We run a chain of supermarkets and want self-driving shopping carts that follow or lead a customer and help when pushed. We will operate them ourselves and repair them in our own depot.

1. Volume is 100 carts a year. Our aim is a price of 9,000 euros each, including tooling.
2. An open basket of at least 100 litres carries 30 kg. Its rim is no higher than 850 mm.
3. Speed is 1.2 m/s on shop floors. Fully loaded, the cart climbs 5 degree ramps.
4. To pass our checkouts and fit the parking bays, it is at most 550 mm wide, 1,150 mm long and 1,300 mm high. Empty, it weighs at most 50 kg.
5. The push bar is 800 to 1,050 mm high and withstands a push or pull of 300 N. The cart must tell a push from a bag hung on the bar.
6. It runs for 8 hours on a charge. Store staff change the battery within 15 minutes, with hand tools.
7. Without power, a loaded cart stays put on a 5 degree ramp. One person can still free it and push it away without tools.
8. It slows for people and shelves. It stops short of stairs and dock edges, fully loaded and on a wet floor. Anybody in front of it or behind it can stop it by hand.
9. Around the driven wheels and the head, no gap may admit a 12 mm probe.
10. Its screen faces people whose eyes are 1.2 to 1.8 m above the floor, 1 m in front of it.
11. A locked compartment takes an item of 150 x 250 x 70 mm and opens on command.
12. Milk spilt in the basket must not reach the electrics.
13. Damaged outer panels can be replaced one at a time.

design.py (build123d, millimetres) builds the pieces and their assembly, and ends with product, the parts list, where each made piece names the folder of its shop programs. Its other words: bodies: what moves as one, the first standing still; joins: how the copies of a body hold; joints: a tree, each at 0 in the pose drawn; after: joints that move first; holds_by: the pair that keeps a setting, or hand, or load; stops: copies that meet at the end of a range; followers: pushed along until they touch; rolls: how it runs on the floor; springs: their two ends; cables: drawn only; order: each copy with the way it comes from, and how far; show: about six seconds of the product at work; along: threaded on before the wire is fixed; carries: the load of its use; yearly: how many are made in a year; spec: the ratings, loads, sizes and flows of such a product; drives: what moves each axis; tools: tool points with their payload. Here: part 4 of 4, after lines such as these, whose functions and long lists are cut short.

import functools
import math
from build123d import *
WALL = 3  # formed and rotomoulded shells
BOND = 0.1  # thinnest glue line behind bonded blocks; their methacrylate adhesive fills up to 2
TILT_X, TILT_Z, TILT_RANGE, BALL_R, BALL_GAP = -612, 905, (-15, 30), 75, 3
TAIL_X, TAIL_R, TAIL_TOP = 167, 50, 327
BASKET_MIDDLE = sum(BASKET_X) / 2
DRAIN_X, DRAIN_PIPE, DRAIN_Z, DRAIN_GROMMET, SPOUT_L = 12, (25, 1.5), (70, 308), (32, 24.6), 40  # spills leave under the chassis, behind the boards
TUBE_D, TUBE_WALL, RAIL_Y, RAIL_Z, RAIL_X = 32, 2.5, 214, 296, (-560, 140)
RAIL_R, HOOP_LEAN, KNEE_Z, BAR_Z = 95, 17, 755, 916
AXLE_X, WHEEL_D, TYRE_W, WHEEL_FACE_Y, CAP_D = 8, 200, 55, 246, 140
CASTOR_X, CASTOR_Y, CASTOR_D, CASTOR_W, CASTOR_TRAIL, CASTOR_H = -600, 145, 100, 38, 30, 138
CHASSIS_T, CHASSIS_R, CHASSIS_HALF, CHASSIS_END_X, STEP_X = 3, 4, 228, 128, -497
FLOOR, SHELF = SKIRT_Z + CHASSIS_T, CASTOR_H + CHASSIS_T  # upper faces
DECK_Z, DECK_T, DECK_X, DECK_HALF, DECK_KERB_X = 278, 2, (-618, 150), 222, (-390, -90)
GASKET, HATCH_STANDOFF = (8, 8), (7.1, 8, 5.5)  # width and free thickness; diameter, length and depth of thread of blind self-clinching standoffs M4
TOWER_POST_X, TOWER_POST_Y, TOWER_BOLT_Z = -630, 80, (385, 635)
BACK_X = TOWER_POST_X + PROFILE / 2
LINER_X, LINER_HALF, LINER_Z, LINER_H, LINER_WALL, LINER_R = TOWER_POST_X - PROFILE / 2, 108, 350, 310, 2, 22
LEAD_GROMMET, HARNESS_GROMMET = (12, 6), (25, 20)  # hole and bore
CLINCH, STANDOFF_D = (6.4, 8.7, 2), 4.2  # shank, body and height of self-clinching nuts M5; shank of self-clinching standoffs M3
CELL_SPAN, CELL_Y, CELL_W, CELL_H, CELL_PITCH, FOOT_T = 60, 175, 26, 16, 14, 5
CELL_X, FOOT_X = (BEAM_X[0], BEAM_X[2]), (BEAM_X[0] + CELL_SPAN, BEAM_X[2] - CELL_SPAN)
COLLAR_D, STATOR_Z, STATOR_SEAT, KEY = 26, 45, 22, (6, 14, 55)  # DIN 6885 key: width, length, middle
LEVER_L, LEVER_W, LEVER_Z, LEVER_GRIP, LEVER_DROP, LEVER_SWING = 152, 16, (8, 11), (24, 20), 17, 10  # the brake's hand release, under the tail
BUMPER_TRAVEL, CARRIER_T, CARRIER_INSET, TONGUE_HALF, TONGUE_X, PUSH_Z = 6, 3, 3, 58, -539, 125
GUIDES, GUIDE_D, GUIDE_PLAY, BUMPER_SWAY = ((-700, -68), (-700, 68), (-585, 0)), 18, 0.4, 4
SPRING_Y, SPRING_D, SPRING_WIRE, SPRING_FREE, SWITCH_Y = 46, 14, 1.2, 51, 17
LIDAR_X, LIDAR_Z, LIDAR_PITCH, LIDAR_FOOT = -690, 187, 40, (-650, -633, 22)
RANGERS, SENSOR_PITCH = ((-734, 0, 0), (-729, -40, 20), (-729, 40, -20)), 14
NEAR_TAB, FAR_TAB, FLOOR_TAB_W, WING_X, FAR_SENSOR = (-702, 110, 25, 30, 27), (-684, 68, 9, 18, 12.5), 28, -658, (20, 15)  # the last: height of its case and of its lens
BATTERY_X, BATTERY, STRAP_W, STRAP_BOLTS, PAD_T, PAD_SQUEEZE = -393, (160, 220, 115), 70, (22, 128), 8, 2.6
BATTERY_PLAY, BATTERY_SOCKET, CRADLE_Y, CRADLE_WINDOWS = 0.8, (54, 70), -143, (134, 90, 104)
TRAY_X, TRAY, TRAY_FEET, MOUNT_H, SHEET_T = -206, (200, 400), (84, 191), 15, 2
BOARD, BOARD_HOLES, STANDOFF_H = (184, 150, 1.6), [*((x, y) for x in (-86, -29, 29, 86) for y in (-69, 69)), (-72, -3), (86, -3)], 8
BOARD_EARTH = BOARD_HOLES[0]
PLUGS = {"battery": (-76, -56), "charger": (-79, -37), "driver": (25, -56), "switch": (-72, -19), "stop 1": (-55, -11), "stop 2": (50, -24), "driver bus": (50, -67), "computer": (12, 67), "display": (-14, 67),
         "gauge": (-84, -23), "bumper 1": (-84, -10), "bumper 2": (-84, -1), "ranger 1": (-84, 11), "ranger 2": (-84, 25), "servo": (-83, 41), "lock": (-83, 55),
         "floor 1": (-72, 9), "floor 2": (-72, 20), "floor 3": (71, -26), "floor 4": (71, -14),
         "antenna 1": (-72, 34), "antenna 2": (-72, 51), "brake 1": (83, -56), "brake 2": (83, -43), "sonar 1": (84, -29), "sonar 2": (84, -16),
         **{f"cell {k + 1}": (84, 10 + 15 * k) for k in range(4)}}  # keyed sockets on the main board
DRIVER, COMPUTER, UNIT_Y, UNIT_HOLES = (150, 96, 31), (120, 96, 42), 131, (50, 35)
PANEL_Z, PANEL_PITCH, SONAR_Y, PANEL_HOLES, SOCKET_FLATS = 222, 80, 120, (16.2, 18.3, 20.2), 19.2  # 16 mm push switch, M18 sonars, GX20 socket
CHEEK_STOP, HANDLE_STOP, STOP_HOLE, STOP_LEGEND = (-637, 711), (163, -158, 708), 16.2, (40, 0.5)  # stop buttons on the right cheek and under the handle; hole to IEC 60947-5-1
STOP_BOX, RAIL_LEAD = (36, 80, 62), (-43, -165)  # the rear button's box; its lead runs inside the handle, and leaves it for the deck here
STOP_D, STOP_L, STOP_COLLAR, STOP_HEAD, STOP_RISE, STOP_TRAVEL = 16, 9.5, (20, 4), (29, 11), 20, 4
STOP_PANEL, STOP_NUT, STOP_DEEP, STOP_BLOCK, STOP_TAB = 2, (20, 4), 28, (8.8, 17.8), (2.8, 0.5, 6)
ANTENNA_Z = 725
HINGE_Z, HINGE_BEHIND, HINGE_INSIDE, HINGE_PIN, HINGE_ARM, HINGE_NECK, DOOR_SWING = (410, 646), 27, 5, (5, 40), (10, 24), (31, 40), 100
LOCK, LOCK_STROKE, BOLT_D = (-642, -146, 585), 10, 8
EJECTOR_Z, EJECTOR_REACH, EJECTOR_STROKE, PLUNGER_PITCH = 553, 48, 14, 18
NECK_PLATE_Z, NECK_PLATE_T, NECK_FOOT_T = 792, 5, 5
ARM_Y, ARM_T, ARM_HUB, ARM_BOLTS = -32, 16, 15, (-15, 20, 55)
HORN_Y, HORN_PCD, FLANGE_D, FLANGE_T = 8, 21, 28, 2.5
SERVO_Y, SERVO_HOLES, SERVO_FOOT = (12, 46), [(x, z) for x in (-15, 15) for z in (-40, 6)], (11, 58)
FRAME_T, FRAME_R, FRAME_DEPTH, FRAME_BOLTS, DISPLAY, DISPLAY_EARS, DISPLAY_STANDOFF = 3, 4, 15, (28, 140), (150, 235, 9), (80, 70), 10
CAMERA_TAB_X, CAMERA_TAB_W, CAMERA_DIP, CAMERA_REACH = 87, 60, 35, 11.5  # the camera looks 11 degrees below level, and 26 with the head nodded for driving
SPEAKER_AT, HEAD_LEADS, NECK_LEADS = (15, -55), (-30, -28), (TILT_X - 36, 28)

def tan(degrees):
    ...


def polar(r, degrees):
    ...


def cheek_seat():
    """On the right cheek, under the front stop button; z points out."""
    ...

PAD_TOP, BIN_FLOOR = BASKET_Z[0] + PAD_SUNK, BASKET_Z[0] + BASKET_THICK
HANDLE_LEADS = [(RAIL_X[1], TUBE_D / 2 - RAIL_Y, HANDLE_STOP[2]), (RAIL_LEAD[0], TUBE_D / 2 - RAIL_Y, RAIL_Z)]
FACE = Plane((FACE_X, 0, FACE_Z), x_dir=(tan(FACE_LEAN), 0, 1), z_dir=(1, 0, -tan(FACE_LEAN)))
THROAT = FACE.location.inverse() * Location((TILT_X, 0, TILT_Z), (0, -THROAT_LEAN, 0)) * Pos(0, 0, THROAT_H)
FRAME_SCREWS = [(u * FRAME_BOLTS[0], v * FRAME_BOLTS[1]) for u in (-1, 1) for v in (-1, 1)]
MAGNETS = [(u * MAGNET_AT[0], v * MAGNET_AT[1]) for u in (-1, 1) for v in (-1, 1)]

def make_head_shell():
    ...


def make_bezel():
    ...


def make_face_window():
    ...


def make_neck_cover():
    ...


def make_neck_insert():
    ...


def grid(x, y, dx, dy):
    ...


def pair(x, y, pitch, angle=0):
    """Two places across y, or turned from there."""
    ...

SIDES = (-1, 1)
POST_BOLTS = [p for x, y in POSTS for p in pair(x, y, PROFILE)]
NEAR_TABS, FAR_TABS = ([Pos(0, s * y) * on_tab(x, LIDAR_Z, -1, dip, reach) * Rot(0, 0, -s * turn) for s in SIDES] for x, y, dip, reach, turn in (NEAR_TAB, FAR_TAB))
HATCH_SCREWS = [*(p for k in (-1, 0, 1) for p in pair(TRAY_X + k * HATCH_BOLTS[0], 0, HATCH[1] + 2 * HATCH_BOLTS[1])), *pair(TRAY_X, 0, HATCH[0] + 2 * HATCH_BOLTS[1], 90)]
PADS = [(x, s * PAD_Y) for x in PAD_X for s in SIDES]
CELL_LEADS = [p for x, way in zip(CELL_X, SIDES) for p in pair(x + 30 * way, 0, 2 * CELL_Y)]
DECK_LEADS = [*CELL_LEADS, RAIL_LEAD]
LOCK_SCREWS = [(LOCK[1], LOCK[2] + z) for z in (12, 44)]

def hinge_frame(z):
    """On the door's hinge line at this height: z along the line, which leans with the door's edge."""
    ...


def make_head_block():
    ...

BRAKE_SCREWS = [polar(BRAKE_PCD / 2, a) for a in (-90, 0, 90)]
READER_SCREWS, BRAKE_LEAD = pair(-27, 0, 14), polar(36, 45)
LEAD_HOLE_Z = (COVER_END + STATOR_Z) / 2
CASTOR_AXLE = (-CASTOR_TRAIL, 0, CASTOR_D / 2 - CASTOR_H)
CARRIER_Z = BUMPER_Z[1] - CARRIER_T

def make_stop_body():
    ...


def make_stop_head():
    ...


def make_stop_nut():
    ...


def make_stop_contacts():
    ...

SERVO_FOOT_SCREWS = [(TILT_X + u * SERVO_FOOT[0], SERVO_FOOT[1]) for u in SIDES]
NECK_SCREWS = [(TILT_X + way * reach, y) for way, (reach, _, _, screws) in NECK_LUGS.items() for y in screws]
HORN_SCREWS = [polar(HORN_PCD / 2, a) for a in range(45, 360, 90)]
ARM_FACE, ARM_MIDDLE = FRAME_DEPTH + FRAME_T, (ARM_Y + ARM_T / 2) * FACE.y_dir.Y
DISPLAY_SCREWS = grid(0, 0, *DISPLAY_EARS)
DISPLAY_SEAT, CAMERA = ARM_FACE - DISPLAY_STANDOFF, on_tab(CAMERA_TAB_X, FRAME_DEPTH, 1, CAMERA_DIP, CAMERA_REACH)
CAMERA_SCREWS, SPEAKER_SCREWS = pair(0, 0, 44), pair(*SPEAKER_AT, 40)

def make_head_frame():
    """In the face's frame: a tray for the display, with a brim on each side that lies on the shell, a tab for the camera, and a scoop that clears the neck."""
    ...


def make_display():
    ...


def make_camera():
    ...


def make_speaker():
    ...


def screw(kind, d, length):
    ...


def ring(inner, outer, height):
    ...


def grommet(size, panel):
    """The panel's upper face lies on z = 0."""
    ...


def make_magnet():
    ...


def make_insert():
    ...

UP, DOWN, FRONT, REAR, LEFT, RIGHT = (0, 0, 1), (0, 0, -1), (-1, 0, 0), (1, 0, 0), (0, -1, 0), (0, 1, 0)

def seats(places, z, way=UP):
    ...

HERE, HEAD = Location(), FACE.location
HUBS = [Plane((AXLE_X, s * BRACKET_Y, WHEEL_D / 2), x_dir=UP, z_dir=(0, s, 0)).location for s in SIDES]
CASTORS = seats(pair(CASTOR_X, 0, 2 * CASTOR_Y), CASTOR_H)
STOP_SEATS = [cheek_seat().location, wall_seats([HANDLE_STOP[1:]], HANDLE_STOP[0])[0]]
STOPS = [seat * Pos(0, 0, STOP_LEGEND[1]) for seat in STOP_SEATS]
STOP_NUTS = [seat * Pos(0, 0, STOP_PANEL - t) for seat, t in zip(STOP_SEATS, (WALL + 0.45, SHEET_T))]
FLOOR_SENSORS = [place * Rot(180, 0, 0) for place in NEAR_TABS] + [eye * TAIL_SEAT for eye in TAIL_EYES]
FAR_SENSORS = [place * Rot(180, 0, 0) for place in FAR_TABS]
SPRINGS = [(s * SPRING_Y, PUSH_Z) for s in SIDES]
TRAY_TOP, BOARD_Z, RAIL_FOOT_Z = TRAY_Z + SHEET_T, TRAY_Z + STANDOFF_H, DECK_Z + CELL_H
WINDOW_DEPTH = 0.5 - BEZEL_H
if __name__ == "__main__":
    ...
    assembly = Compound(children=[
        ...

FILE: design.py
        *[p * screw("button", 4, 8) for p in seats(SERVO_FOOT_SCREWS, NECK_PLATE_Z + SHEET_T)],  # Servo foot screw
        *[p * screw("button", 4, 10) for p in seats(NECK_SCREWS, NECK_PLATE_Z + NECK_FOOT_T)],  # Neck screw
        HERE * make_neck_cover(),  # Neck cover-1
        HERE * make_neck_insert(),  # Neck insert-1
        *[p * make_stop_body() for p in STOPS],  # Stop button body
        *[p * make_stop_head() for p in STOPS],  # Stop button head
        *[p * make_stop_contacts() for p in STOPS],  # Stop button contacts
        *[p * make_stop_nut() for p in STOP_NUTS],  # Stop button nut
        *[p * ring(STOP_HOLE, *STOP_LEGEND) for p in STOP_SEATS],  # Stop legend
        HEAD * make_head_shell(),  # Head shell-1
        *[HEAD * p * make_head_block() for p in seats(FRAME_SCREWS, WALL + BOND)],  # Head block
        *[HEAD * p * make_insert() for p in seats(FRAME_SCREWS, WALL + BOND, DOWN)],  # Head insert
        HEAD * make_head_frame(),  # Head frame-1
        *[HEAD * p * screw("button", 4, 12) for p in seats(FRAME_SCREWS, -FRAME_T, DOWN)],  # Head screw
        *[HEAD * p * screw("button", 5, 12) for p in seats([(v, ARM_MIDDLE) for v in ARM_BOLTS], FRAME_DEPTH, DOWN)],  # Arm screw
        *[HEAD * p * ring(3, STANDOFF_D, DISPLAY_STANDOFF) for p in seats(DISPLAY_SCREWS, ARM_FACE, DOWN)],  # Display standoff
        HEAD * Pos(*HEAD_LEADS, ARM_FACE) * grommet(HARNESS_GROMMET, FRAME_T),  # Head grommet-1
        HEAD * make_display(),  # Display-1
        *[HEAD * p * screw("button", 3, 10) for p in seats(DISPLAY_SCREWS, DISPLAY_SEAT - 4.5, DOWN)],  # Display screw
        HEAD * CAMERA * make_camera(),  # Camera-1
        HEAD * Pos(*SPEAKER_AT, ARM_FACE) * make_speaker(),  # Speaker-1
        *[HEAD * p * screw("button", 3, 8) for p in [CAMERA * q for q in seats(CAMERA_SCREWS, FRAME_T)] + seats(SPEAKER_SCREWS, FRAME_DEPTH, DOWN)],  # Module screw
        *[HEAD * p * make_magnet() for p in seats(MAGNETS, 0) + seats(MAGNETS, 0, DOWN)],  # Magnet
        HEAD * make_bezel(),  # Bezel-1
        HEAD * Pos(0, 0, WINDOW_DEPTH) * make_face_window(),  # Face window-1
    ])


def copies(name, last=1, first=1):
    return [f"{name}-{k}" for k in range(first, last + 1)]


def one(*names, number=1):
    return [f"{name}-{number}" for name in names]


def share(name, count, k):
    """The copies of the left (1) or the right (2) side."""
    return copies(name, count * k, count * (k - 1) + 1)


def xyz(vector):
    return [round(v, 4) for v in Vector(vector)]


def world(place, *point):
    return (place * Pos(*point)).position


def made(material, finish, *names):
    return {name: {"folder": name.lower().replace(" ", "_"), "material": material, "finish": finish} for name in names}


def standard(size, *names):
    return {name: {"bought": size} for name in names}


def unit(sold_as, material, finish, grams, threads=(), **more):
    return {"bought": sold_as, "material": material, "finish": finish, "grams": grams, **({"threads": list(threads)} if threads else {}), **more}


def thread(d, start, way, length, male=False, pitch=None):
    pitch = pitch or {3: 0.5, 4: 0.7, 5: 0.8, 6: 1, 8: 1.25}[d]
    return {"male": male, "d": d, "pitch": pitch, "from": xyz(start), "to": xyz(Vector(start) + Vector(way) * length)}


def taps(d, places, z, length):
    return [thread(d, (x, y, z), UP if length > 0 else DOWN, abs(length)) for x, y in places]


def joined(kind, names, to):
    return [[name, to, kind] for name in names]


def put(names, way=None, travel=40, **more):
    return {"put": names, **({"from": xyz(way), "travel": travel} if way else {}), **more}


def group(name, *steps):
    return {"group": name, "steps": list(steps)}


def cable(d, *corners, in_head=0, bend=4):
    """A cable that runs straight from corner to corner and turns at a radius of so many diameters."""
    points, through = [Vector(p) for p in corners], []
    for k, here in enumerate(points):
        ways = [(b - a).normalized() for a, b in zip(points[max(k - 1, 0):k + 2], points[max(k - 1, 0) + 1:k + 2])]
        reach = bend * d * tan(ways[0].get_angle(ways[-1]) / 2)
        through += [["head" if k < in_head else "base", xyz(here + way * reach * s), xyz(way)] for way, s in zip(ways, SIDES)]
    return {"d": d, "finish": "black rubber", "through": through}


def to_board(name, height):
    """The last two corners of a cable that drops into a socket of the main board."""
    x, y = PLUGS[name]
    return (TRAY_X + x, y, height), (TRAY_X + x, y, BOARD_Z + BOARD[2])


def to_unit(side, end, row, reach):
    """The last two corners of a cable into the driver (side -1) or the computer (1), at its front (-1) or rear (1) end."""
    x, y, z = TRAY_X + end * ((DRIVER, COMPUTER)[side > 0][0] / 2 - 6), side * UNIT_Y + 28 * row, TRAY_TOP + 16
    return (x + end * reach, y, z), (x, y, z)


def wheel_cables(k):
    s, hub, eye = SIDES[k - 1], HUBS[k - 1], FLOOR_SENSORS[k + 1]
    drive_row, sense_row = (0, 1) if s < 0 else (-1, 1)
    return [cable(4, world(hub, 36, 0.3, LEAD_HOLE_Z + 0.5), world(hub, -2.3, 0.3, LEAD_HOLE_Z + 0.5), world(hub, -2.3, 0.3, -75), (-90, -84 + 3 * s, 136 + 6 * s),
                  *to_unit(-1, 1, drive_row, 34), bend=3.1),
            cable(2.5, world(hub, -26, 1.2, LEAD_HOLE_Z), world(hub, 1.5, -2.3, LEAD_HOLE_Z), world(hub, 1.5, -2.3, -95), (-85, -60 + 3 * s, 110 + 4 * s), *to_unit(-1, 1, sense_row + 0.15 * s, 20)),
            cable(3, world(hub, *BRAKE_LEAD, 0), world(hub, *BRAKE_LEAD, -85), *to_board(f"brake {k}", 160)),
            cable(2.5, (TAIL_X - 22, s * SONAR_Y, PANEL_Z), (TAIL_X - 40, s * SONAR_Y, PANEL_Z), (TAIL_X - 55, s * 50, 204), *to_board(f"sonar {k}", 204)),
            cable(2.5, world(eye, 6, 0, 5.5), world(eye, 20, 0, 5.5), (100, s * 90, 226), (45, s * 45, 198), (-40, s * 30, 198), *to_board(f"floor {k + 2}", 198))]


def cell_cables(k):
    s, z, front, rear = SIDES[k - 1], DECK_Z + 11, CELL_LEADS[k - 1], CELL_LEADS[k + 1]
    return [cable(3, (CELL_X[0] - 10, s * CELL_Y, z), (*front, z), (*front, 226), (-220, s * CELL_Y, 226), *to_board(f"cell {k}", 226)),
            cable(3, (CELL_X[1] + 10, s * CELL_Y, z), (*rear, z), (*rear, 242), (CELL_X[1] + 20, s * 40, 242), (DRAIN_X - 40, s * 40, 228), *to_board(f"cell {k + 2}", 185))]


def nose_cables(k):
    s, ranger, floor, far = SIDES[k - 1], Location((*RANGERS[k][:2], SHELF), RANGERS[k][2]), FLOOR_SENSORS[k - 1], FAR_SENSORS[k - 1]
    return [cable(2.5, world(ranger, 6, 0, 5), world(ranger, 20, 0, 5), (-690, s * 46, 146), (-610, s * 46, 146), (-480, s * 30, 215), *to_board(f"ranger {k}", 215)),
            cable(2.5, world(floor, 6, 0, 5.5), world(floor, 18, 0, 5.5), (-649, s * NEAR_TAB[1], 178), (-649, s * 54, 202), (-500, s * 54, 222), *to_board(f"floor {k}", 222)),
            cable(2, world(ranger, 6, s * 6, 5), world(ranger, 18, s * 6, 5), (-690, s * 54, 146), (-650, s * 54, 146), (-650, s * 54, 171), world(far, 20, 0, 15), world(far, 6, 0, 15)),
            cable(3, (STEP_X, s * SWITCH_Y, PUSH_Z), (STEP_X + 15, s * SWITCH_Y, PUSH_Z), (STEP_X + 15, s * SWITCH_Y, 217), *to_board(f"bumper {k}", 217)),
            cable(3, (LINER_X - 3, s * (TOWER_POST_Y - 14), ANTENNA_Z), (LINER_X - 3, s * 50, ANTENNA_Z), (TOWER_POST_X, s * 50, 685), (TOWER_POST_X, s * 50, 229),
                  *to_board(f"antenna {k}", 229))]


def to_battery(up, reach):
    """The first three corners of a lead that leaves the battery's socket toward the door."""
    x, y, z = BATTERY_X + BATTERY_SOCKET[0], BATTERY[1] / 2 + 8, FLOOR + SHEET_T + BATTERY_SOCKET[1] + up
    return (x, y, z), (x, y + reach, z), (TRAY_X + PLUGS["battery"][0], y + reach, z)


def down_the_handle():
    """From the rear stop button through the left upright, its bend and the rail, and down through the deck."""
    (x, y, z), (out, _, _), inside = *HANDLE_LEADS, -RAIL_Y - 7
    bend = [(x - RAIL_R + u, inside, RAIL_Z + RAIL_R + v) for u, v in (polar(RAIL_R / polar(1, 15)[0], -a) for a in (15, 45, 75))]
    return [(x, HANDLE_STOP[1] - STOP_BLOCK[1] / 2, z), (x, inside, z), *bend, (out, inside, RAIL_Z), (*RAIL_LEAD, RAIL_Z), (*RAIL_LEAD, 221), (out, -50, 221)]


def down_the_tower(x, y, lane, z):
    """From the hole in the neck plate, behind the liner, and rearward over the battery."""
    return (x, y, 840), (x, y, 760), (TOWER_POST_X, lane, 700), (TOWER_POST_X, lane, z), (-335, lane + 55, z)


def hub_steps(k):
    out, inward = (0, SIDES[k - 1], 0), (0, -SIDES[k - 1], 0)
    own = lambda *names: one(*names, number=k)
    bearing = lambda n: one("Hub bearing inner ring", "Hub bearing outer ring", number=2 * k - 2 + n)
    return [group(f"drum {k}", put(own("Drum")), put(own("Magnet ring"), inward, 50), put(bearing(2), inward, 60), put(own("Tyre"), out, 60)),
            group(f"cover {k}", put(own("Drum cover")), put(own("Shaft seal"), out), put(bearing(1), out), put(own("Encoder ring"), out)),
            group(f"stator {k}", put(own("Stator", "Winding")), put(own("Encoder reader"), inward), put(share("Reader screw", 2, k), inward)),
            group(f"motor {k}", put(own("Axle")), put([f"Lead bush-{2 * k - 1}"], DOWN), put([f"Lead bush-{2 * k}", f"Stator key-{k}"], UP), put([f"@stator {k}"], out, 60),
                  put(own("Bearing shim"), out), put([f"@drum {k}"], out, 70), put([f"@cover {k}"], inward, 80),
                  put(share("Drum screw", 6, k), inward), put(own("Axle sleeve"), inward, 70), put(own("Brake body", "Brake disc", "Brake lever"), inward, 70)),
            group(f"wheel {k}", put(own("Wheel bracket")), put(own("Wheel guard"), out), put(share("Guard screw", 2, k), out, 80), put([f"@motor {k}"], out, 100),
                  put(own("Axle washer"), inward, 90), put(own("Axle nut"), inward, 90), put(share("Brake screw", 3, k), inward, 90), put(own("Wheel cap"), out)),
            put([f"@wheel {k}"], out, 170), put(share("Bracket bolt", 4, k), DOWN, 80), put(share("Bracket nut", 4, k), UP, 60)]


def cover_steps(k, cover, out, lower_blocks):
    return [put(share("Cover block", 2, k) + lower_blocks, out, 100), put(share("Cover screw", 2, k), UP, 70), put(share("Skirt screw", 2, k), DOWN, 80), put([cover], out, 130)]


def stop_steps(k, out):
    own = lambda *names: one(*names, number=k)
    return [put(own("Stop legend"), out), put(own("Stop button body", "Stop button head"), out), put(own("Stop button nut"), -Vector(out), 60), put(own("Stop button contacts"), -Vector(out), 60)]


def hinge_steps(k, name):
    arm_way = HINGE.from_local_coords((*polar(1, 200), 0)) - HINGE.origin
    return [group(f"hinge {k}", put([f"{name} hinge block-1"]), put([f"{name} hinge arm-1"], arm_way, 80), put([f"Hinge pin-{k}"], HINGE.z_dir, 50)), put([f"@hinge {k}"], FRONT, 160)]


WHITE, DARK, ALUMINIUM = "#ececee paint", "#2b2b2d", "aluminium"
MOTOR = "frameless outer-rotor brushless motor 24 V 50 W, 136 x 32, 27 slots, 30 poles, Hall sensors, 4 N m, 10 N m at 7 A"
BRAKE = "spring-applied brake 24 V 11 W, 10 N m, 100 x 21, with latching release lever and microswitch"
CASTOR = "swivel castor, top plate 100 x 80, 100 x 38 polyurethane, 100 kg"
BUMPER_SWITCH = "plunger limit switch, 1 NC, 24 V 2 A, opens after 2 mm of its 7"
SOLENOID = "solenoid bolt lock 24 V 8 W, stroke 10, spring return"
PUSH_OPEN = "spring ejector for doors, stroke 15, 4 N"
TILT_SERVO = "geared bus servo 24 V 12 W, 200:1, absolute encoder, 2 N m, 6 N m peak"
STOP_BUTTON = "emergency stop button 16 mm, 29 mm head, twist release, 2 NC"
SONAR = "ultrasonic range sensor M18, 5 V, 2 m"
POWER_SWITCH = "push switch 16 mm, latching, 24 V 3 A"
SOCKET = "GX20 panel socket, 3 pins, 10 A"
HINGE = hinge_frame(HINGE_Z[0])
INTO_HEAD, CAMERA_BACK, NEAR_TAB_UP, FAR_TAB_UP = FACE.z_dir, Plane(HEAD * CAMERA).z_dir, Plane(NEAR_TABS[0]).z_dir, Plane(FAR_TABS[0]).z_dir
CHEEK_OUT, THROAT_UP = cheek_seat().z_dir, Plane(HEAD * THROAT).z_dir

product = {
    "name": "Shopping",
    "yearly": 100,
    "pieces": {
        **made("ABS", WHITE, "Tower shell", "Door", "Shoulder", "Nose cover", "Left side cover", "Right side cover", "Rear cover", "Lip"),
        **made("ABS", "light grey plastic", "Liner", "Cover block", "Skirt block", "Tail block", "Head block"),
        **made("ABS", DARK + " plastic", "Wheel guard", "Wheel cap"),
        **made("PVC", "grey plastic", "Drain pipe"),
        **made("PP", "#dcdcde plastic", "Basket"),
        **made("PA6", WHITE, "Head shell"),
        **made("PA12", WHITE, "Neck cover", "Left finger cup", "Right finger cup", "Battery door"),
        **made("PA12", DARK + " paint", "Neck insert", "Bezel"),
        **made("PA12", "white plastic", "Lower hinge block", "Upper hinge block", "Lower hinge arm", "Upper hinge arm", "Striker", "Left nose block", "Right nose block",
               "Front nose block", "Lower cheek block", "Upper cheek block", "Left shoulder block", "Right shoulder block"),
        **made("PA12", "#0c0c0e paint", "Sensor window", "Sensor holder"),
        **made("acrylic", "#08080a plastic", "Face window"),  # smoked, so that display and camera work through it
        **made("rubber", DARK + " rubber", "Tyre", "Bumper band"),
        **made("foam", "black", "Battery pad", "Hatch gasket"),  # closed-cell EPDM
        **made("aluminium 5052-H32", ALUMINIUM, "Lidar bracket", "Battery cradle", "Battery strap", "Board tray", "Servo bracket", "Head frame", "Neck plate", "Girder", "Deck hatch"),
        **made("aluminium 5052-H32", DARK + " paint", "Chassis", "Bumper carrier", "Deck", "Handle foot", "Stop box"),
        **made("aluminium 5052-H32", WHITE, "Tower back"),
        **made("aluminium 6063-T6", ALUMINIUM, "Front post", "Rear post", "Tower post"),
        **made("aluminium 6063-T6", DARK + " paint", "Handle"),  # bent soft, welded to its feet, then aged and coated
        **made("aluminium 6061-T6", ALUMINIUM, "Drum", "Drum cover", "Bumper guide", "Neck cheek", "Head arm", "Tilt stop", "Deck beam"),
        **made("mild steel S235", DARK + " paint", "Wheel bracket"),
        **made("steel C45", "blackened steel", "Axle", "Axle sleeve", "Tilt shaft"),
        **made("spring steel", "steel", "Bumper spring"),
        **made("FR4", "green", "Main board"),
        "Stator": unit(MOTOR, "electrical steel", "steel", 880, taps(3, READER_SCREWS, STATOR_Z, 6)),
        "Winding": unit(MOTOR, "copper", "copper", 390),
        "Magnet ring": unit(MOTOR, "steel", "steel", 450),
        "Encoder ring": unit("magnetic encoder ring 52 x 64 x 7, 64 poles", "ferrite", "black", 28),
        "Encoder reader": unit("magnetic encoder read head 5 V, 4096 counts a turn", "FR4", "green", 3),
        "Brake body": unit(BRAKE, "steel", "zinc steel", 620, taps(5, BRAKE_SCREWS, 0, 9)),
        "Brake disc": unit(BRAKE, "friction lining", "dark grey", 45),
        "Brake lever": unit(BRAKE, "steel", DARK + " paint", 66),
        "Shaft seal": unit("rotary shaft seal 25 x 35 x 7, type A, nbr", "rubber NBR", "black", 5),
        "Stator key": unit("round-ended parallel key 6 x 6 x 14", "steel C45", "steel", 4),
        "Castor plate": unit(CASTOR, "steel", "zinc steel", 290),
        "Castor fork": unit(CASTOR, "steel", DARK + " paint", 270),
        "Castor wheel": unit(CASTOR, "polyurethane on nylon", DARK + " rubber", 225),
        "Battery": unit("lithium iron phosphate battery 25.6 V 20 Ah with protection board, thermistor and 40 A fuse", "ABS", "blue plastic", 4500),
        "Tray mount": unit("rubber mount 15 x 15, M4 tapped both ends", "rubber", "black", 7, taps(4, [(0, 0)], 0, 6.5) + taps(4, [(0, 0)], MOUNT_H, -6.5)),
        "Motor driver": unit("two-channel brushless motor driver 24 V, 2 x 10 A, CAN, encoder inputs, forward-limit input", "aluminium", "black anodised", 430, taps(4, grid(0, 0, *UNIT_HOLES), 0, 8)),
        "Computer": unit("fanless navigation computer 12 V 15 W with Wi-Fi and inertial sensor", "aluminium", ALUMINIUM, 520, taps(4, grid(0, 0, *UNIT_HOLES), 0, 8)),
        "Lidar": unit("scanning lidar 5 V 2 W, 12 m, USB", "PC", "black plastic", 110, taps(3, grid(0, 0, LIDAR_PITCH / 2, LIDAR_PITCH / 2), 0, -6)),
        "Range sensor": unit("time-of-flight range sensor 5 V, 4 m, 18 degree field, I2C", "PC", "black plastic", 5, taps(3, pair(0, 0, SENSOR_PITCH), 0, 7)),
        "Floor sensor": unit("time-of-flight floor-edge sensor 5 V, 2 degree beam, 100 Hz, switching output", "PC", "black plastic", 5, taps(3, pair(0, 0, SENSOR_PITCH), 0, 7)),
        "Far floor sensor": unit("time-of-flight range sensor 5 V, 8 m, 2 degree beam, 100 Hz, I2C", "PC", "black plastic", 8, taps(3, pair(0, 0, SENSOR_PITCH), 0, 7)),
        "Sonar": unit(SONAR, "PA6", "black plastic", 10, [thread(18, (0, 0, 0), DOWN, 14, True, 1)]),
        "Sonar nut": unit(SONAR, "PA6", "black plastic", 1, [thread(18, (0, 0, 0), UP, 4, False, 1)]),
        "Antenna": unit("ultra-wideband ranging module 5 V with antenna", "ABS", "black plastic", 12),
        "Bumper switch": unit(BUMPER_SWITCH, "PA6", "black plastic", 20, taps(3, pair(0, 0, PLUNGER_PITCH), 0, 8)),
        "Bumper plunger": unit(BUMPER_SWITCH, "stainless steel", "steel", 5),
        "Shoulder screw": unit("low-head shoulder screw 6 x 5, M5", "steel", "steel", 6, [thread(5, (0, 0, 0), DOWN, 9, True)]),
        "Guide washer": unit("large washer ISO7093 M6, 18 x 1.6", "mild steel", "zinc steel", 2.8),
        "Load cell": unit("beam load cell 100 kg, 2 mV/V, 80 x 26 x 16", "aluminium", ALUMINIUM, 65,
                          taps(6, pair(0, 0, CELL_PITCH), 0, CELL_H - 2) + taps(6, pair(-CELL_SPAN, 0, CELL_PITCH), CELL_H, 2 - CELL_H)),
        "Basket pad": unit("rubber buffer mount 30 x 40 M8, stud 20 mm and tapped hole", "rubber", "black", 60,
                           [thread(8, (0, 0, 0), DOWN, 20, True), thread(8, (0, 0, PAD_TOP - DECK_Z), DOWN, 10)]),
        "Basket spacer": unit("aluminium round spacer M8 x 19, plain, outside 12", "aluminium", ALUMINIUM, 3),
        "Basket seal": unit("sealing washer of closed-cell EPDM foam, 12 x 24 x 3", "foam", "black", 0.2),
        "Drain spout": unit("EPDM sleeve grommet, hole 14, bore 11, 40 long", "rubber", "black", 3),
        "Basket washer": unit("large washer ISO7093 M8, 24 x 2", "stainless steel", "steel", 6.2),
        "Hatch standoff": unit("blind self-clinching standoff M4 x 8", "steel", "zinc steel", 2, [thread(4, (0, 0, HATCH_STANDOFF[1]), DOWN, HATCH_STANDOFF[2])]),
        "Upper drain grommet": unit("open grommet, hole 32, for 25 mm pipe, panel 2", "rubber", "black", 3),
        "Lower drain grommet": unit("open grommet, hole 32, for 25 mm pipe, panel 3", "rubber", "black", 4),
        "Stop legend": unit("yellow legend disc 40 mm for 16 mm emergency stop buttons", "PC", "yellow plastic", 0.6),
        "Lock body": unit(SOLENOID, "steel", "zinc steel", 150, [thread(4, (BACK_X - LOCK[0], 0, z - LOCK[2]), FRONT, 9) for _, z in LOCK_SCREWS]),
        "Lock bolt": unit(SOLENOID, "stainless steel", "steel", 17),
        "Ejector": unit(PUSH_OPEN, "PA6", "grey plastic", 18, taps(3, pair(0, 0, PLUNGER_PITCH), 0, 8)),
        "Ejector pin": unit(PUSH_OPEN, "POM", "grey plastic", 2),
        "Power switch": unit(POWER_SWITCH, "stainless steel", "steel", 14, [thread(16, (0, 0, 0), DOWN, 14, True, 1)]),
        "Power button": unit(POWER_SWITCH, "stainless steel", "steel", 3),
        "Power switch nut": unit(POWER_SWITCH, "brass", "nickel", 3, [thread(16, (0, 0, 0), UP, 3, False, 1)]),
        "Stop button body": unit(STOP_BUTTON, "PA6", "yellow plastic", 5, [thread(16, (0, 0, -0.5), DOWN, 9, True, 1)]),
        "Stop button head": unit(STOP_BUTTON, "PA6", "red plastic", 6),
        "Stop button nut": unit(STOP_BUTTON, "PA6", "grey plastic", 1.5, [thread(16, (0, 0, -STOP_PANEL), DOWN, 3.9, False, 1)]),
        "Stop button contacts": unit(STOP_BUTTON, "PA6", "grey plastic", 5),
        "Charge socket": unit(SOCKET, "zinc", "nickel", 18, [thread(20, (0, 0, 0), DOWN, 10, True, 1)]),
        "Charge socket nut": unit(SOCKET, "brass", "nickel", 4, [thread(20, (0, 0, 0), UP, 3, False, 1)]),
        "Servo case": unit(TILT_SERVO, "aluminium", "black anodised", 160, [thread(3, (x, SERVO_Y[1], z), LEFT, 8) for x, z in SERVO_HOLES]),
        "Servo horn": unit(TILT_SERVO, "aluminium", ALUMINIUM, 9, taps(3, HORN_SCREWS, HORN_Y, 3.8)),
        "Display": unit("10.1 inch display 12 V 5 W, 1280 x 800, with driver board and audio amplifier", "glass", "black", 380),
        "Camera": unit("stereo depth camera module 5 V 2 W, USB", "aluminium", "black", 30, taps(3, CAMERA_SCREWS, 0, -7)),
        "Speaker": unit("boxed loudspeaker 4 ohm 3 W", "ABS", "black plastic", 45, taps(3, pair(0, 0, 40), 0, 7)),
        "Deck grommet": unit("open cable grommet, hole 12, bore 6, panel 2", "rubber", "black", 1),
        "Handle plug": unit("ribbed end insert for round tube 32 x 2.5", "PE", "black plastic", 4),
        "Neck grommet": unit("open cable grommet, hole 25, bore 20, panel 5", "rubber", "black", 3),
        "Head grommet": unit("open cable grommet, hole 25, bore 20, panel 3", "rubber", "black", 2),
        **dict.fromkeys(("Lead bush", "Handle bush"), unit("flanged nylon cable bush, hole 7, bore 5.5", "PA6", "black plastic", 0.1)),
        "Bearing shim": unit("steel shim 20 x 28 x 0.5", "steel", "steel", 1),
        "T-slot nut": unit("T-slot nut M5 with sprung ball, for 20 mm profile with a 6 mm slot", "steel", "zinc steel", 3, [thread(5, (0, 0, -0.3), DOWN, 5)]),
        **standard("BEARING 6004", "Hub bearing inner ring", "Hub bearing outer ring"),
        **standard("BEARING 6900", "Tilt bearing inner ring", "Tilt bearing outer ring"),
        **standard("ISO7380 M3x6", "Board screw", "Lidar screw", "Horn screw", "Ejector screw"),
        **standard("ISO7380 M3x8", "Reader screw", "Sensor screw", "Switch screw", "Servo screw", "Module screw"),
        **standard("ISO7380 M3x10", "Display screw"),
        **standard("ISO7380 M4x6", "Guard screw", "Hatch screw"),
        **standard("ISO7380 M4x8", "Mount screw", "Unit screw", "Lock screw", "Servo foot screw"),
        **standard("ISO7380 M4x10", "Neck screw", "Battery door screw"),
        **standard("ISO7380 M4x12", "Drum screw", "Head screw"),
        **standard("ISO7380 M5x8", "Foot screw", "Girder screw", "Tower screw", "Cradle screw"),
        **standard("ISO7380 M5x12", "Brake screw", "Guide screw", "Arm screw", "Strap screw"),
        **standard("ISO7380 M5x16", "Post screw"),
        **standard("ISO7380 M5x20", "Stop screw"),
        **standard("ISO7380 M6x16", "Handle screw"),
        **standard("ISO7380 M8x16", "Castor bolt"),
        **standard("ISO7380 M8x20", "Bracket bolt"),
        **standard("ISO7380 M8x30", "Basket screw"),
        **standard("ISO4762 M5x16", "Neck plate screw", "Cheek screw"),
        **standard("ISO4762 M5x25", "Deck screw"),
        **standard("ISO4762 M6x12", "Spring seat"),
        **standard("ISO4762 M6x25", "Cell screw"),
        **standard("TAPPING 4.2x16", "Nose screw", "Cover screw", "Skirt screw", "Shell screw"),
        **standard("ISO7040 M6", "Seat nut"),
        **standard("ISO7040 M8", "Castor nut", "Bracket nut", "Pad nut"),
        **standard("ISO10511 M16x1.5", "Axle nut"),
        **standard("ISO7089 M5", "Tower washer"),
        **standard("ISO7089 M16", "Axle washer"),
        **standard("INSERT M4x8", "Head insert", "Battery door insert"),
        **standard("CLINCH M5", "Clinch nut"),
        **standard("STANDOFF M3x8", "Standoff"),
        **standard("STANDOFF M3x10", "Display standoff"),
        **standard("ISO2338 5x40", "Hinge pin"),
        **standard("MAGNET 8x3", "Magnet"),
        **standard("ISO4026 M5x8", "Set screw"),
        **standard("DIN6799 8", "Shaft clip"),
    },
    "bodies": {
        "base": ["Chassis-1"],
        **{f"{side} wheel": one("Drum", "Drum cover", "Magnet ring", "Tyre", "Wheel cap", "Shaft seal", "Encoder ring", "Brake disc", number=k)
           + share("Hub bearing outer ring", 2, k) + share("Drum screw", 6, k) for k, side in ((1, "left"), (2, "right"))},
        "left fork": ["Castor fork-1"], "right fork": ["Castor fork-2"], "left castor": ["Castor wheel-1"], "right castor": ["Castor wheel-2"],
        "head": one("Tilt shaft", "Shaft clip", "Head arm", "Set screw", "Servo horn", "Head shell", "Head frame", "Display", "Camera", "Speaker", "Bezel", "Face window")
        + ["Head grommet-1"] + copies("Tilt bearing inner ring", 2) + copies("Arm screw", len(ARM_BOLTS)) + copies("Magnet", 8)
        + [c for name in ("Horn screw", "Head block", "Head insert", "Head screw", "Display standoff", "Display screw", "Module screw") for c in copies(name, 4)],
        "door": one("Door", "Lower hinge arm", "Upper hinge arm", "Striker"),
        "bolt": ["Lock bolt-1"], "ejector pin": ["Ejector pin-1"], "left brake lever": ["Brake lever-1"], "right brake lever": ["Brake lever-2"],
        "bumper": one("Bumper carrier", "Bumper band", "Lip", "Sensor window") + copies("Spring seat", 4, 3) + copies("Seat nut", 4, 3),
        "left plunger": ["Bumper plunger-1"], "right plunger": ["Bumper plunger-2"], "front stop head": ["Stop button head-1"], "rear stop head": ["Stop button head-2"],
        "power button": ["Power button-1"],
    },
    # Machine screws that have no nylon-insert nut go in with a medium threadlocker, and the bearings' outer rings with retaining compound; neither is listed
    "joins": [
        *joined("press", copies("Clinch nut", 4), "Chassis-1"), *joined("press", copies("Clinch nut", 6, 5) + copies("Hatch standoff", len(HATCH_SCREWS)), "Deck-1"),
        *joined("press", copies("Clinch nut", 10, 7), "Battery strap-1"), *joined("press", copies("Battery door insert", 2), "Battery door-1"),
        ["Upper drain grommet-1", "Deck-1", "snap"], ["Lower drain grommet-1", "Chassis-1", "snap"], *joined("press", one("Upper drain grommet", "Lower drain grommet"), "Drain pipe-1"),
        ["Hatch gasket-1", "Deck hatch-1", "glue"], ["Drain spout-1", "Basket-1", "press"], *joined("glue", copies("Sensor holder", 2), "Rear cover-1"),
        *joined("press", copies("Standoff", len(BOARD_HOLES)), "Board tray-1"), *joined("press", copies("Display standoff", 4), "Head frame-1"),
        *[[f"Head insert-{k}", f"Head block-{k}", "press"] for k in range(1, 5)],
        *[j for k in (1, 2) for j in (
            *joined("glue", share("Lead bush", 2, k), f"Axle-{k}"),
            *joined("press", [f"Hub bearing outer ring-{2 * k - 1}", f"Shaft seal-{k}"], f"Drum cover-{k}"), [f"Encoder ring-{k}", f"Drum cover-{k}", "glue"],
            [f"Hub bearing outer ring-{2 * k}", f"Drum-{k}", "press"], *joined("glue", one("Magnet ring", "Tyre", "Wheel cap", number=k), f"Drum-{k}"),
            [f"Tilt bearing outer ring-{k}", f"Neck cheek-{k}", "press"], [f"Antenna-{k}", f"Tower post-{k}", "glue"])],
        *joined("weld", copies("Handle foot", 4) + ["Stop box-1"], "Handle-1"), *joined("glue", copies("Handle bush", 2), "Handle-1"), *joined("press", copies("Handle plug", 2), "Handle-1"),
        ["Neck grommet-1", "Neck plate-1", "snap"], ["Head grommet-1", "Head frame-1", "snap"],
        *joined("snap", copies("Deck grommet", len(DECK_LEADS)), "Deck-1"),
        *joined("glue", one("Bumper band", "Lip"), "Bumper carrier-1"), ["Sensor window-1", "Lip-1", "glue"],
        *joined("glue", one("Left nose block", "Right nose block", "Front nose block"), "Nose cover-1"),
        *joined("glue", share("Cover block", 2, 1) + share("Skirt block", 2, 1), "Left side cover-1"),
        *joined("glue", share("Cover block", 2, 2) + share("Skirt block", 2, 2), "Right side cover-1"),
        *joined("glue", share("Cover block", 2, 3) + copies("Tail block", 2), "Rear cover-1"),
        *joined("glue", one("Left finger cup", "Right finger cup", "Lower cheek block", "Upper cheek block", "Lower hinge block", "Upper hinge block"), "Tower shell-1"),
        ["Hinge pin-1", "Lower hinge block-1", "glue"], ["Hinge pin-2", "Upper hinge block-1", "glue"],
        *joined("glue", one("Lower hinge arm", "Upper hinge arm", "Striker"), "Door-1"),
        *joined("glue", one("Left shoulder block", "Right shoulder block"), "Shoulder-1"),
        *joined("glue", copies("Head block", 4) + copies("Magnet", 4), "Head shell-1"), *joined("glue", ["Face window-1"] + copies("Magnet", 8, 5), "Bezel-1"),
        *[[f"Magnet-{k + 4}", f"Magnet-{k}", "magnet"] for k in range(1, 5)],
        ["Battery pad-1", "Battery strap-1", "glue"], ["Shaft clip-1", "Tilt shaft-1", "snap"],
    ],
    "joints": [
        *[j for k, s, side in ((1, -1, "left"), (2, 1, "right")) for j in (
            {"name": f"{side} wheel", "type": "hinge", "on": "base", "moves": f"{side} wheel", "at": [AXLE_X, s * (WHEEL_FACE_Y - TYRE_W / 2), WHEEL_D / 2], "axis": LEFT},
            {"name": f"{side} swivel", "type": "hinge", "on": "base", "moves": f"{side} fork", "at": [CASTOR_X, s * CASTOR_Y, CASTOR_H - 14], "axis": UP},
            {"name": f"{side} castor", "type": "hinge", "on": f"{side} fork", "moves": f"{side} castor", "at": xyz(world(CASTORS[k - 1], *CASTOR_AXLE)), "axis": LEFT},
            {"name": f"{side} brake release", "type": "hinge", "on": "base", "moves": f"{side} brake lever", "at": xyz(world(HUBS[k - 1], 0, 0, sum(LEVER_Z) / 2)), "axis": RIGHT,
             "range": [0, LEVER_SWING], "holds_by": one("Brake lever", "Brake body", number=k)},
            {"name": f"{side} plunger", "type": "slide", "on": "base", "moves": f"{side} plunger", "at": [TONGUE_X, s * SWITCH_Y, PUSH_Z], "axis": REAR, "range": [0, BUMPER_TRAVEL]})],
        {"name": "head tilt", "type": "hinge", "on": "base", "moves": "head", "at": [TILT_X, ARM_Y + ARM_T / 2, TILT_Z], "axis": RIGHT, "range": list(TILT_RANGE)},
        {"name": "lock", "type": "slide", "on": "base", "moves": "bolt", "at": list(LOCK), "axis": UP, "range": [0, LOCK_STROKE]},
        {"name": "door", "type": "hinge", "on": "base", "moves": "door", "at": xyz(HINGE.origin), "axis": xyz(-HINGE.z_dir), "range": [0, DOOR_SWING],
         "after": {"lock": LOCK_STROKE}, "holds_by": "hand"},  # open, it needs a hand: its leaning hinges swing it to
        {"name": "ejector", "type": "slide", "on": "base", "moves": "ejector pin", "at": [BACK_X - EJECTOR_REACH, LOCK[1], EJECTOR_Z], "axis": FRONT, "range": [0, EJECTOR_STROKE]},
        {"name": "bumper", "type": "slide", "on": "base", "moves": "bumper", "at": [GUIDES[0][0], 0, CARRIER_Z], "axis": REAR, "range": [0, BUMPER_TRAVEL]},
        *[{"name": f"{end} stop button", "type": "slide", "on": "base", "moves": f"{end} stop head", "at": xyz(stop.position), "axis": xyz(-Plane(stop).z_dir), "range": [0, STOP_TRAVEL]}
          for end, stop in zip(("front", "rear"), STOPS)],
        {"name": "power button", "type": "slide", "on": "base", "moves": "power button", "at": [TAIL_X, -PANEL_PITCH, PANEL_Z], "axis": FRONT, "range": [0, 3]},
    ],
    "stops": [{"joint": "door", "at": 0, "between": one("Striker", "Tower back")}, {"joint": "door", "at": DOOR_SWING, "between": one("Lower hinge arm", "Lower hinge block")},
              *[{"joint": "bumper", "at": at, "between": one("Bumper carrier", "Shoulder screw")} for at in (0, BUMPER_TRAVEL)],
              *[{"joint": f"{side} brake release", "at": at, "between": one("Brake lever", "Brake body", number=k)} for k, side in ((1, "left"), (2, "right")) for at in (0, LEVER_SWING)]],

    "followers": [{"joint": f"{side} plunger", "between": [f"Bumper plunger-{k}", "Bumper carrier-1"], "toward": -1} for k, side in ((1, "left"), (2, "right"))]
    + [{"joint": "ejector", "between": one("Ejector pin", "Striker"), "toward": 1}],
    "springs": [{"copy": f"Bumper spring-{k}", "from": ["bumper", [TONGUE_X, y, z]], "to": ["base", [STEP_X, y, z]]} for k, (y, z) in enumerate(SPRINGS, 1)],
    "rolls": {"along": FRONT, "wheels": [["left wheel", "Tyre-1"], ["right wheel", "Tyre-2"], ["left castor", "Castor wheel-1"], ["right castor", "Castor wheel-2"]]},
    "drives": [
        *[{"joint": f"{side} wheel", "by": one("Stator", "Magnet ring", number=k), "rated": 4, "peak": 10, "speed": 690, "brake": True} for k, side in ((1, "left"), (2, "right"))],
        {"joint": "head tilt", "by": one("Servo case", "Servo horn"), "rated": 2, "peak": 6, "speed": 45, "brake": False},
        {"joint": "lock", "by": one("Lock body", "Lock bolt"), "rated": 3, "peak": 20, "speed": 200, "brake": False},
    ],
    "tools": [{"on": "Basket-1", "at": [BASKET_MIDDLE, 0, BIN_FLOOR], "payload_kg": 30}],
    "carries": [{"on": ["Basket-1"], "newtons": 300}],
    # Rails, from the 25.6 V battery through a 20 A fuse. Motor rail, 14 A peak: two 30 A relays in series, a precharge resistor across the second, and a clamp diode.
    # Brake rail, for the brakes and the head servo, 1.4 A: a 3 A fuse and a relay of its own, ahead of the motor relays, so that rolling motors cannot feed it.
    # Switched rail: 3 A fuse, power switch and a diode against reversed poles, for the relays' coils, the lock and two converters: 12 V 3 A for computer and display (1.7 A),
    # and 5 V 2 A for sensors and antennas (0.9 A), with a 3.3 V regulator for the controller and the load cells. The charge socket feeds the battery through a diode and a 5 A fuse.
    # The charger gives 29.2 V and 4 A. Its plug bridges the socket's third pin to ground. That shuts the gates ahead of all three relays and both brakes, whatever the controller asks, and the controller reads it.
    # Left and right motor: driver channels 1 and 2, 7 A peak, 4 mm cable through the axle. Their Hall sensors and encoders: the driver's inputs, 2.5 mm cable beside it.
    # Left and right brake: MOSFET outputs, 3 mm cable through the bracket, which also brings the release lever's switch; with a lever down the drive is locked out.
    # The gates drive all MOSFETs with 5 V. A suppressor in series with each brake's diode lets its field collapse against 38 V, in under a quarter of a plain diode's time.
    # Lock: MOSFET output, 3 mm cable down the left cheek. Servo: serial bus, 3.5 mm cable.
    # Stop buttons, in series, 4 mm cables down the tower and through the handle: one contact of each drops the first motor relay, the brake relay and the brakes' MOSFETs, the other
    # the second motor relay. The controller reads both coils and the rail behind each relay, refuses to start on a welded contact, and waits for a new start after a button is released.
    # Bumper switches: in series, to the driver's forward-limit input and to the controller, which halts both wheels and then lets the cart back away.
    # The bumper is the last resort: lidar, range sensors and camera slow the cart to 0.1 m/s before anything is within 100 of it.
    # Floor sensors: controller inputs; the far pair is chained to the range sensors, 2 mm cables. No echo counts as a drop. All six spots lie 305 or more to the side, 60 outside the tyres,
    # so a spot crosses a slanting edge before any wheel does. The far pair looks 1190 ahead of the castors, the near pair 520, and the tail pair 400 behind the drive wheels.
    # Only the drive wheels brake: laden, on a wet floor (friction 0.3) and with 0.1 s of delay, the cart stops from 1.2 m/s in 680, or 880 with the load in front.
    # It exceeds 0.8 m/s, from which it stops in 420 at most, only while both far spots see floor; backing, it stops in 40.
    # Sonars: controller inputs; they guard the rear while the cart backs, at 0.2 m/s at most. Range sensors (chained) and antennas: controller inputs.
    # Load cells: four bridge amplifiers, 3 mm cables through the deck. Their sum is the weight on the bar; the push is (649 x front + 169 x rear) / 620, whatever that weight.
    # Lidar and camera: USB to the computer. Display: video from the computer and 12 V from the board, down the tower behind the liner. Speaker: the display's amplifier.
    # The frame meets the circuit's ground at one point: a lead with ring terminals, from a screw of the main board to a screw of the battery's cradle.
    # Each kind of lead has a housing of its own on the main board, and all are plugged in through the deck hatch, which seals the coated board against spills.
    # The battery is unplugged behind its door, and slides out with its strap when four screws under the chassis are undone.
    # The plugs, and the ties that bundle the cables and hold them to posts and girders, are not drawn
    "cables": [
        cable(7, *to_battery(12, 34), *to_board("battery", FLOOR + SHEET_T + BATTERY_SOCKET[1] + 12), bend=3.1),
        cable(3, *to_battery(-8, 20), *to_board("gauge", FLOOR + SHEET_T + BATTERY_SOCKET[1] - 8)),
        cable(2.5, (TRAY_X + BOARD_EARTH[0], BOARD_EARTH[1] - 3, BOARD_Z + BOARD[2] + 1.3), (TRAY_X + BOARD_EARTH[0], CRADLE_Y, BOARD_Z + BOARD[2] + 5),
              (BATTERY_X + 60, CRADLE_Y, BOARD_Z + BOARD[2] + 5), (BATTERY_X + 45, CRADLE_Y, FLOOR + 3.5), (BATTERY_X + STRAP_BOLTS[0] + 4, CRADLE_Y, FLOOR + 3.5)),
        cable(6, *to_board("driver", 170)[::-1], (-315, -UNIT_Y - 28, 170), *to_unit(-1, -1, -1, 40)),
        cable(3, *to_board("driver bus", 150)[::-1], (-297, -UNIT_Y + 28, 150), *to_unit(-1, -1, 1, 22)),
        cable(4, *to_board("computer", 165)[::-1], (-120, UNIT_Y - 28, 165), *to_unit(1, 1, -1, 32)),
        *wheel_cables(1), *wheel_cables(2), *cell_cables(1), *cell_cables(2), *nose_cables(1), *nose_cables(2),
        cable(2, (RANGERS[0][0], -11, SHELF + 5), (RANGERS[0][0], -20, SHELF + 5), world(Location((*RANGERS[1][:2], SHELF), RANGERS[1][2]), 0, 11, 5)),
        cable(3.5, (LIDAR_X, 28, LIDAR_Z - 9), (LIDAR_X, 48, LIDAR_Z - 9), (-590, 48, LIDAR_Z - 9), (-490, 95, 214), (-292, UNIT_Y - 28, 214), *to_unit(1, -1, -1, 32)),
        cable(3, (TOWER_POST_X, LOCK[1] + 14, LOCK[2] + 28), (TOWER_POST_X, -116, LOCK[2] + 28), (TOWER_POST_X, -116, 218), (-560, -156, 218), (-490, -156, 218), *to_board("lock", 218)),
        cable(4, world(STOPS[0], 0, 0, -STOP_DEEP), (TOWER_POST_X, 122, CHEEK_STOP[1] - 8), (TOWER_POST_X, 122, 222), (-560, 158, 222), (-490, 158, 222), *to_board("stop 1", 222)),
        cable(4, *down_the_handle(), *to_board("stop 2", 221), bend=3.1),
        cable(3, (TAIL_X - 26, -PANEL_PITCH, PANEL_Z), (60, -PANEL_PITCH, PANEL_Z), *to_board("switch", 193)),
        cable(5, (TAIL_X - 16, PANEL_PITCH, PANEL_Z), (60, PANEL_PITCH, PANEL_Z), *to_board("charger", 212)),
        cable(3.5, (TILT_X - 20, 34, 875), (TILT_X - 38, 34, 875), *down_the_tower(TILT_X - 38, 34, 0, 236)[1:], *to_board("servo", 236)),
        cable(5, world(HEAD, -30, -31, 4), world(HEAD, -30, -31, 44), (TILT_X - 40, 26, 925), *down_the_tower(TILT_X - 40, 26, 32, 246), (-300, 90, 224),
              (-300, UNIT_Y + 28, 224), *to_unit(1, -1, 1, 40), in_head=2),
        cable(3, world(HEAD, -27, -23, 4), world(HEAD, -27, -23, 46), (TILT_X - 34, 20, 925), *down_the_tower(TILT_X - 34, 20, 10, 242), *to_board("display", 242), in_head=2),
        cable(3, world(HEAD * CAMERA, 0, -40, -5), world(HEAD * CAMERA, 0, -54, -5), world(HEAD, CAMERA_TAB_X + 7, -54, 50), world(HEAD, -30, -12, 54), (TILT_X - 31, 28, 925),
              *down_the_tower(TILT_X - 31, 28, 20, 250), (-300, UNIT_Y, 190), *to_unit(1, -1, 0, 40), in_head=4),
        cable(2, world(HEAD, SPEAKER_AT[0] - 22, -34, ARM_FACE + 11), world(HEAD, -24, -34, ARM_FACE + 11), world(HEAD, -24, -34, 4), in_head=3),
    ],
    "order": [
        put(["Chassis-1"]), put(copies("Clinch nut", 4), DOWN), put(["Lower drain grommet-1"], UP),
        put(copies("Front post", 2) + copies("Rear post", 4) + copies("Tower post", 2), UP), put(copies("Post screw", 16), DOWN, 80),
        *hub_steps(1), *hub_steps(2),
        put(one("Bumper switch", "Bumper plunger"), FRONT), put(one("Bumper switch", "Bumper plunger", number=2), FRONT), put(copies("Switch screw", 4), REAR),
        put(copies("Spring seat", 2), FRONT), put(copies("Seat nut", 2), REAR), put(copies("Bumper spring", 2), FRONT),
        put(copies("Bumper guide", 3), DOWN), put(copies("Guide screw", 3), UP),
        put(copies("Range sensor", 3), UP), put(copies("Sensor screw", 6), DOWN),
        group("lidar", put(["Lidar bracket-1"]), put(["Lidar-1"], DOWN), put(copies("Lidar screw", 4), UP),
              put(copies("Far floor sensor", 2), -FAR_TAB_UP), put(copies("Sensor screw", 10, 7), FAR_TAB_UP),
              put(copies("Floor sensor", 2), -NEAR_TAB_UP), put(copies("Sensor screw", 14, 11), NEAR_TAB_UP)),
        put(["@lidar"], UP, 80), put(copies("Foot screw", 2), UP, 80),
        put(copies("Tray mount", 4), UP), put(copies("Mount screw", 4), DOWN),
        group("tray", put(["Board tray-1"]), put(copies("Standoff", len(BOARD_HOLES)), DOWN), put(one("Motor driver", "Computer"), UP), put(copies("Unit screw", 8), DOWN),
              put(["Main board-1"], UP, 60), put(copies("Board screw", len(BOARD_HOLES)), UP, 60)),
        put(["@tray"], UP, 180), put(copies("Mount screw", 8, 5), UP, 80),
        put(["Battery cradle-1"], UP, 80), put(copies("Cradle screw", 2), UP, 80),
        put(copies("T-slot nut", 12), UP, 640), put(copies("Girder", 2), UP, 640),
        put(copies("Girder screw", 2) + copies("Girder screw", 12, 9), LEFT), put(copies("Girder screw", 8, 3), RIGHT),
        put(one("Left nose block", "Right nose block"), UP), put(["Front nose block-1"], FRONT), put(copies("Nose screw", 3), DOWN, 100),
        put(["Nose cover-1"], FRONT, 280),
        group("bumper", put(["Bumper carrier-1"]), put(copies("Spring seat", 4, 3), REAR), put(copies("Seat nut", 4, 3), FRONT),
              put(["Bumper band-1"], DOWN), put(["Lip-1"], UP), put(["Sensor window-1"], UP)),
        {"put": ["@bumper"], "path": [[-10, 0, 0], [0, 0, -150]]}, put(copies("Guide washer", 3), DOWN, 110), put(copies("Shoulder screw", 3), DOWN, 110),
        put(one("Castor plate", "Castor fork", "Castor wheel"), DOWN, 130), put(one("Castor plate", "Castor fork", "Castor wheel", number=2), DOWN, 130),
        put(copies("Castor bolt", 8), DOWN, 140), put(copies("Castor nut", 8), UP),
        group("handle", put(["Handle-1"]), put(["Handle foot-1", "Handle foot-3", "Stop box-1"], RIGHT), put(["Handle foot-2", "Handle foot-4"], LEFT), put(copies("Handle plug", 2), FRONT),
              {"put": ["Handle bush-1"], "path": [[0, 20, 0], [-40, 0, 0]]}, put(["Handle bush-2"], RIGHT), *stop_steps(2, REAR)),
        group("deck", put(["Deck-1"]), put(copies("Clinch nut", 6, 5) + copies("Hatch standoff", len(HATCH_SCREWS)), DOWN),
              put(copies("Deck grommet", len(DECK_LEADS)) + copies("Basket pad", len(PADS)) + ["Upper drain grommet-1"], UP),
              put(copies("Pad nut", len(PADS)), DOWN), put(["Deck beam-1", "Deck beam-3"], DOWN), put(copies("Load cell", 4), UP), put(copies("Cell screw", 8), DOWN, 60),
              put(["@handle"], UP, 60), put(copies("Handle screw", 8), UP, 70)),
        put(["Deck beam-2"], UP), put(["@deck"], UP, 560), put(copies("Deck screw", len(POST_BOLTS)), UP, 70), put(["Drain pipe-1"], UP, 260),
        *cover_steps(1, "Left side cover-1", LEFT, share("Skirt block", 2, 1)), *cover_steps(2, "Right side cover-1", RIGHT, share("Skirt block", 2, 2)),
        *[group(f"tail eye {k}", put([f"Sensor holder-{k}"]), put([f"Floor sensor-{k + 2}"], Plane(eye).x_dir), put(share("Sensor screw", 2, k + 7), -Plane(eye).z_dir))
          for k, eye in enumerate(FLOOR_SENSORS[2:], 1)],
        group("tail", put(["Rear cover-1"]), put(["@tail eye 1"], FRONT, 70), put(["@tail eye 2"], FRONT, 70),
              put(one("Power switch", "Power button"), REAR), put(["Charge socket-1"] + copies("Sonar", 2), REAR),
              put(one("Power switch nut", "Charge socket nut") + copies("Sonar nut", 2), FRONT, 70)),
        *cover_steps(3, "@tail", REAR, copies("Tail block", 2)),
        put(copies("T-slot nut", 20, 13), UP, 420), put(["Tower back-1"], UP, 520), put(copies("Foot screw", 4, 3), UP, 60),
        put(copies("Tower washer", 4), REAR), put(copies("Tower screw", 4), REAR),
        put(copies("Antenna", 2) + one("Ejector", "Ejector pin"), FRONT, 160), put(copies("Ejector screw", 2), REAR),
        put(one("Lower cheek block", "Upper cheek block"), FRONT, 160), *hinge_steps(1, "Lower"), *hinge_steps(2, "Upper"), put(copies("Shell screw", 4), REAR, 60),
        put(["Liner-1"], FRONT, 160), put(copies("Tower washer", 8, 5), FRONT, 160), put(copies("Tower screw", 8, 5), FRONT, 160),
        group("tower", put(["Tower shell-1"]), put(["Left finger cup-1"], RIGHT, 60), put(["Right finger cup-1"], LEFT, 60), *stop_steps(1, CHEEK_OUT)), put(["@tower"], FRONT, 300),
        group("door", put(["Door-1"]), put(["Striker-1"], REAR, 120)), put(["@door"], FRONT, 200), put(one("Lock body", "Lock bolt"), UP, 230), put(copies("Lock screw", 2), REAR, 60),
        group("servo", put(one("Servo case", "Servo horn")), put(["Servo bracket-1"], RIGHT), put(copies("Servo screw", 4), RIGHT), put(["Tilt shaft-1"], LEFT), put(copies("Horn screw", 4), LEFT, 70)),
        group("neck", put(["Neck plate-1"]), put(copies("Neck cheek", 2) + ["Neck grommet-1"], UP), put(copies("Cheek screw", 4), DOWN),
              put(["Tilt stop-1"], FRONT), put(["Stop screw-1"], LEFT), put(["Stop screw-2"], RIGHT),
              put(one("Tilt bearing inner ring", "Tilt bearing outer ring"), LEFT), put(one("Tilt bearing inner ring", "Tilt bearing outer ring", number=2), RIGHT),
              put(["Head arm-1"], UP, 60), put(["@servo"], RIGHT, 160), put(one("Shaft clip", "Set screw"), -INTO_HEAD), put(copies("Servo foot screw", 2), UP, 150)),
        put(["@neck"], UP, 60), put(copies("Neck plate screw", 4), UP, 150),
        put(one("Left shoulder block", "Right shoulder block"), FRONT, 160), put(copies("Shell screw", 6, 5), REAR, 120), put(["Shoulder-1"], UP, 360),
        put(["Neck cover-1"], UP, 260), {"put": ["Neck insert-1"], "path": [[0, 0, 50], [120, 0, 0]]}, put(copies("Neck screw", len(NECK_SCREWS)), UP, 260),
        group("head frame", put(["Head frame-1"]), put(copies("Display standoff", 4) + one("Speaker", "Head grommet"), INTO_HEAD), put(copies("Module screw", 4, 3), -INTO_HEAD),
              put(["Camera-1"], -CAMERA_BACK), put(copies("Module screw", 2), CAMERA_BACK)),
        *[group(f"head block {k}", put([f"Head block-{k}"]), put([f"Head insert-{k}"], -INTO_HEAD)) for k in range(1, 5)],
        group("head shell", put(["Head shell-1"]), *[{"put": [f"@head block {k}"], "path": [xyz(FACE.y_dir * -math.copysign(40, v)), xyz(-INTO_HEAD * 60)]} for k, (_, v) in enumerate(FRAME_SCREWS, 1)]),
        group("face", put(["Bezel-1"]), put(["Face window-1"], -INTO_HEAD), put(copies("Magnet", 8, 5), INTO_HEAD)),
        {"put": ["@head shell"], "path": [xyz(THROAT_UP * 60), [0, 0, 150]]}, put(copies("Magnet", 4), -INTO_HEAD), put(["@head frame"], -INTO_HEAD, 60), put(copies("Head screw", 4) + copies("Arm screw", len(ARM_BOLTS)), -INTO_HEAD),
        put(["Display-1"], -INTO_HEAD), put(copies("Display screw", 4), -INTO_HEAD), put(["@face"], -INTO_HEAD),
        group("hatch", put(["Deck hatch-1"]), put(["Hatch gasket-1"], DOWN)), put(["@hatch"], UP, 60), put(copies("Hatch screw", len(HATCH_SCREWS)), UP, 60),
        {"put": ["Basket-1"], "path": [[0, 0, 6], [0, -520, 0]]}, put(["Drain spout-1"], UP, 490),
        *[put(copies(name, len(PADS)), UP, 470) for name in ("Basket spacer", "Basket seal", "Basket washer", "Basket screw")],
        group("pack", put(["Battery strap-1"]), put(copies("Clinch nut", 10, 7), UP), put(["Battery pad-1"], DOWN, 130), put(["Battery-1"], DOWN, 130)),
        put(["@pack"], RIGHT, 400), put(copies("Strap screw", 4), DOWN),
        group("battery door", put(["Battery door-1"]), put(copies("Battery door insert", 2), DOWN)), put(["@battery door"], RIGHT, 60), put(copies("Battery door screw", 2), DOWN),
    ],
    "show": [
        {"move": {"head tilt": TILT_RANGE[0]}, "seconds": 0.7},
        {"move": {"roll": 150, "left swivel": 180, "right swivel": -180}, "seconds": 0.6},
        {"move": {"roll": 1000}, "seconds": 1.4},
        {"move": {"head tilt": TILT_RANGE[1], "lock": LOCK_STROKE}, "seconds": 1.3},
        {"move": {"door": DOOR_SWING}, "seconds": 1},
        {"move": {"door": 0, "head tilt": 0}, "seconds": 1.2},
        {"move": {"lock": 0}, "seconds": 0.3},
    ],
    "spec": {"grams": 40000, "size": [1001, 492, 1153], "volts": 25.6, "watts": 55, "run_hours": 8},
}
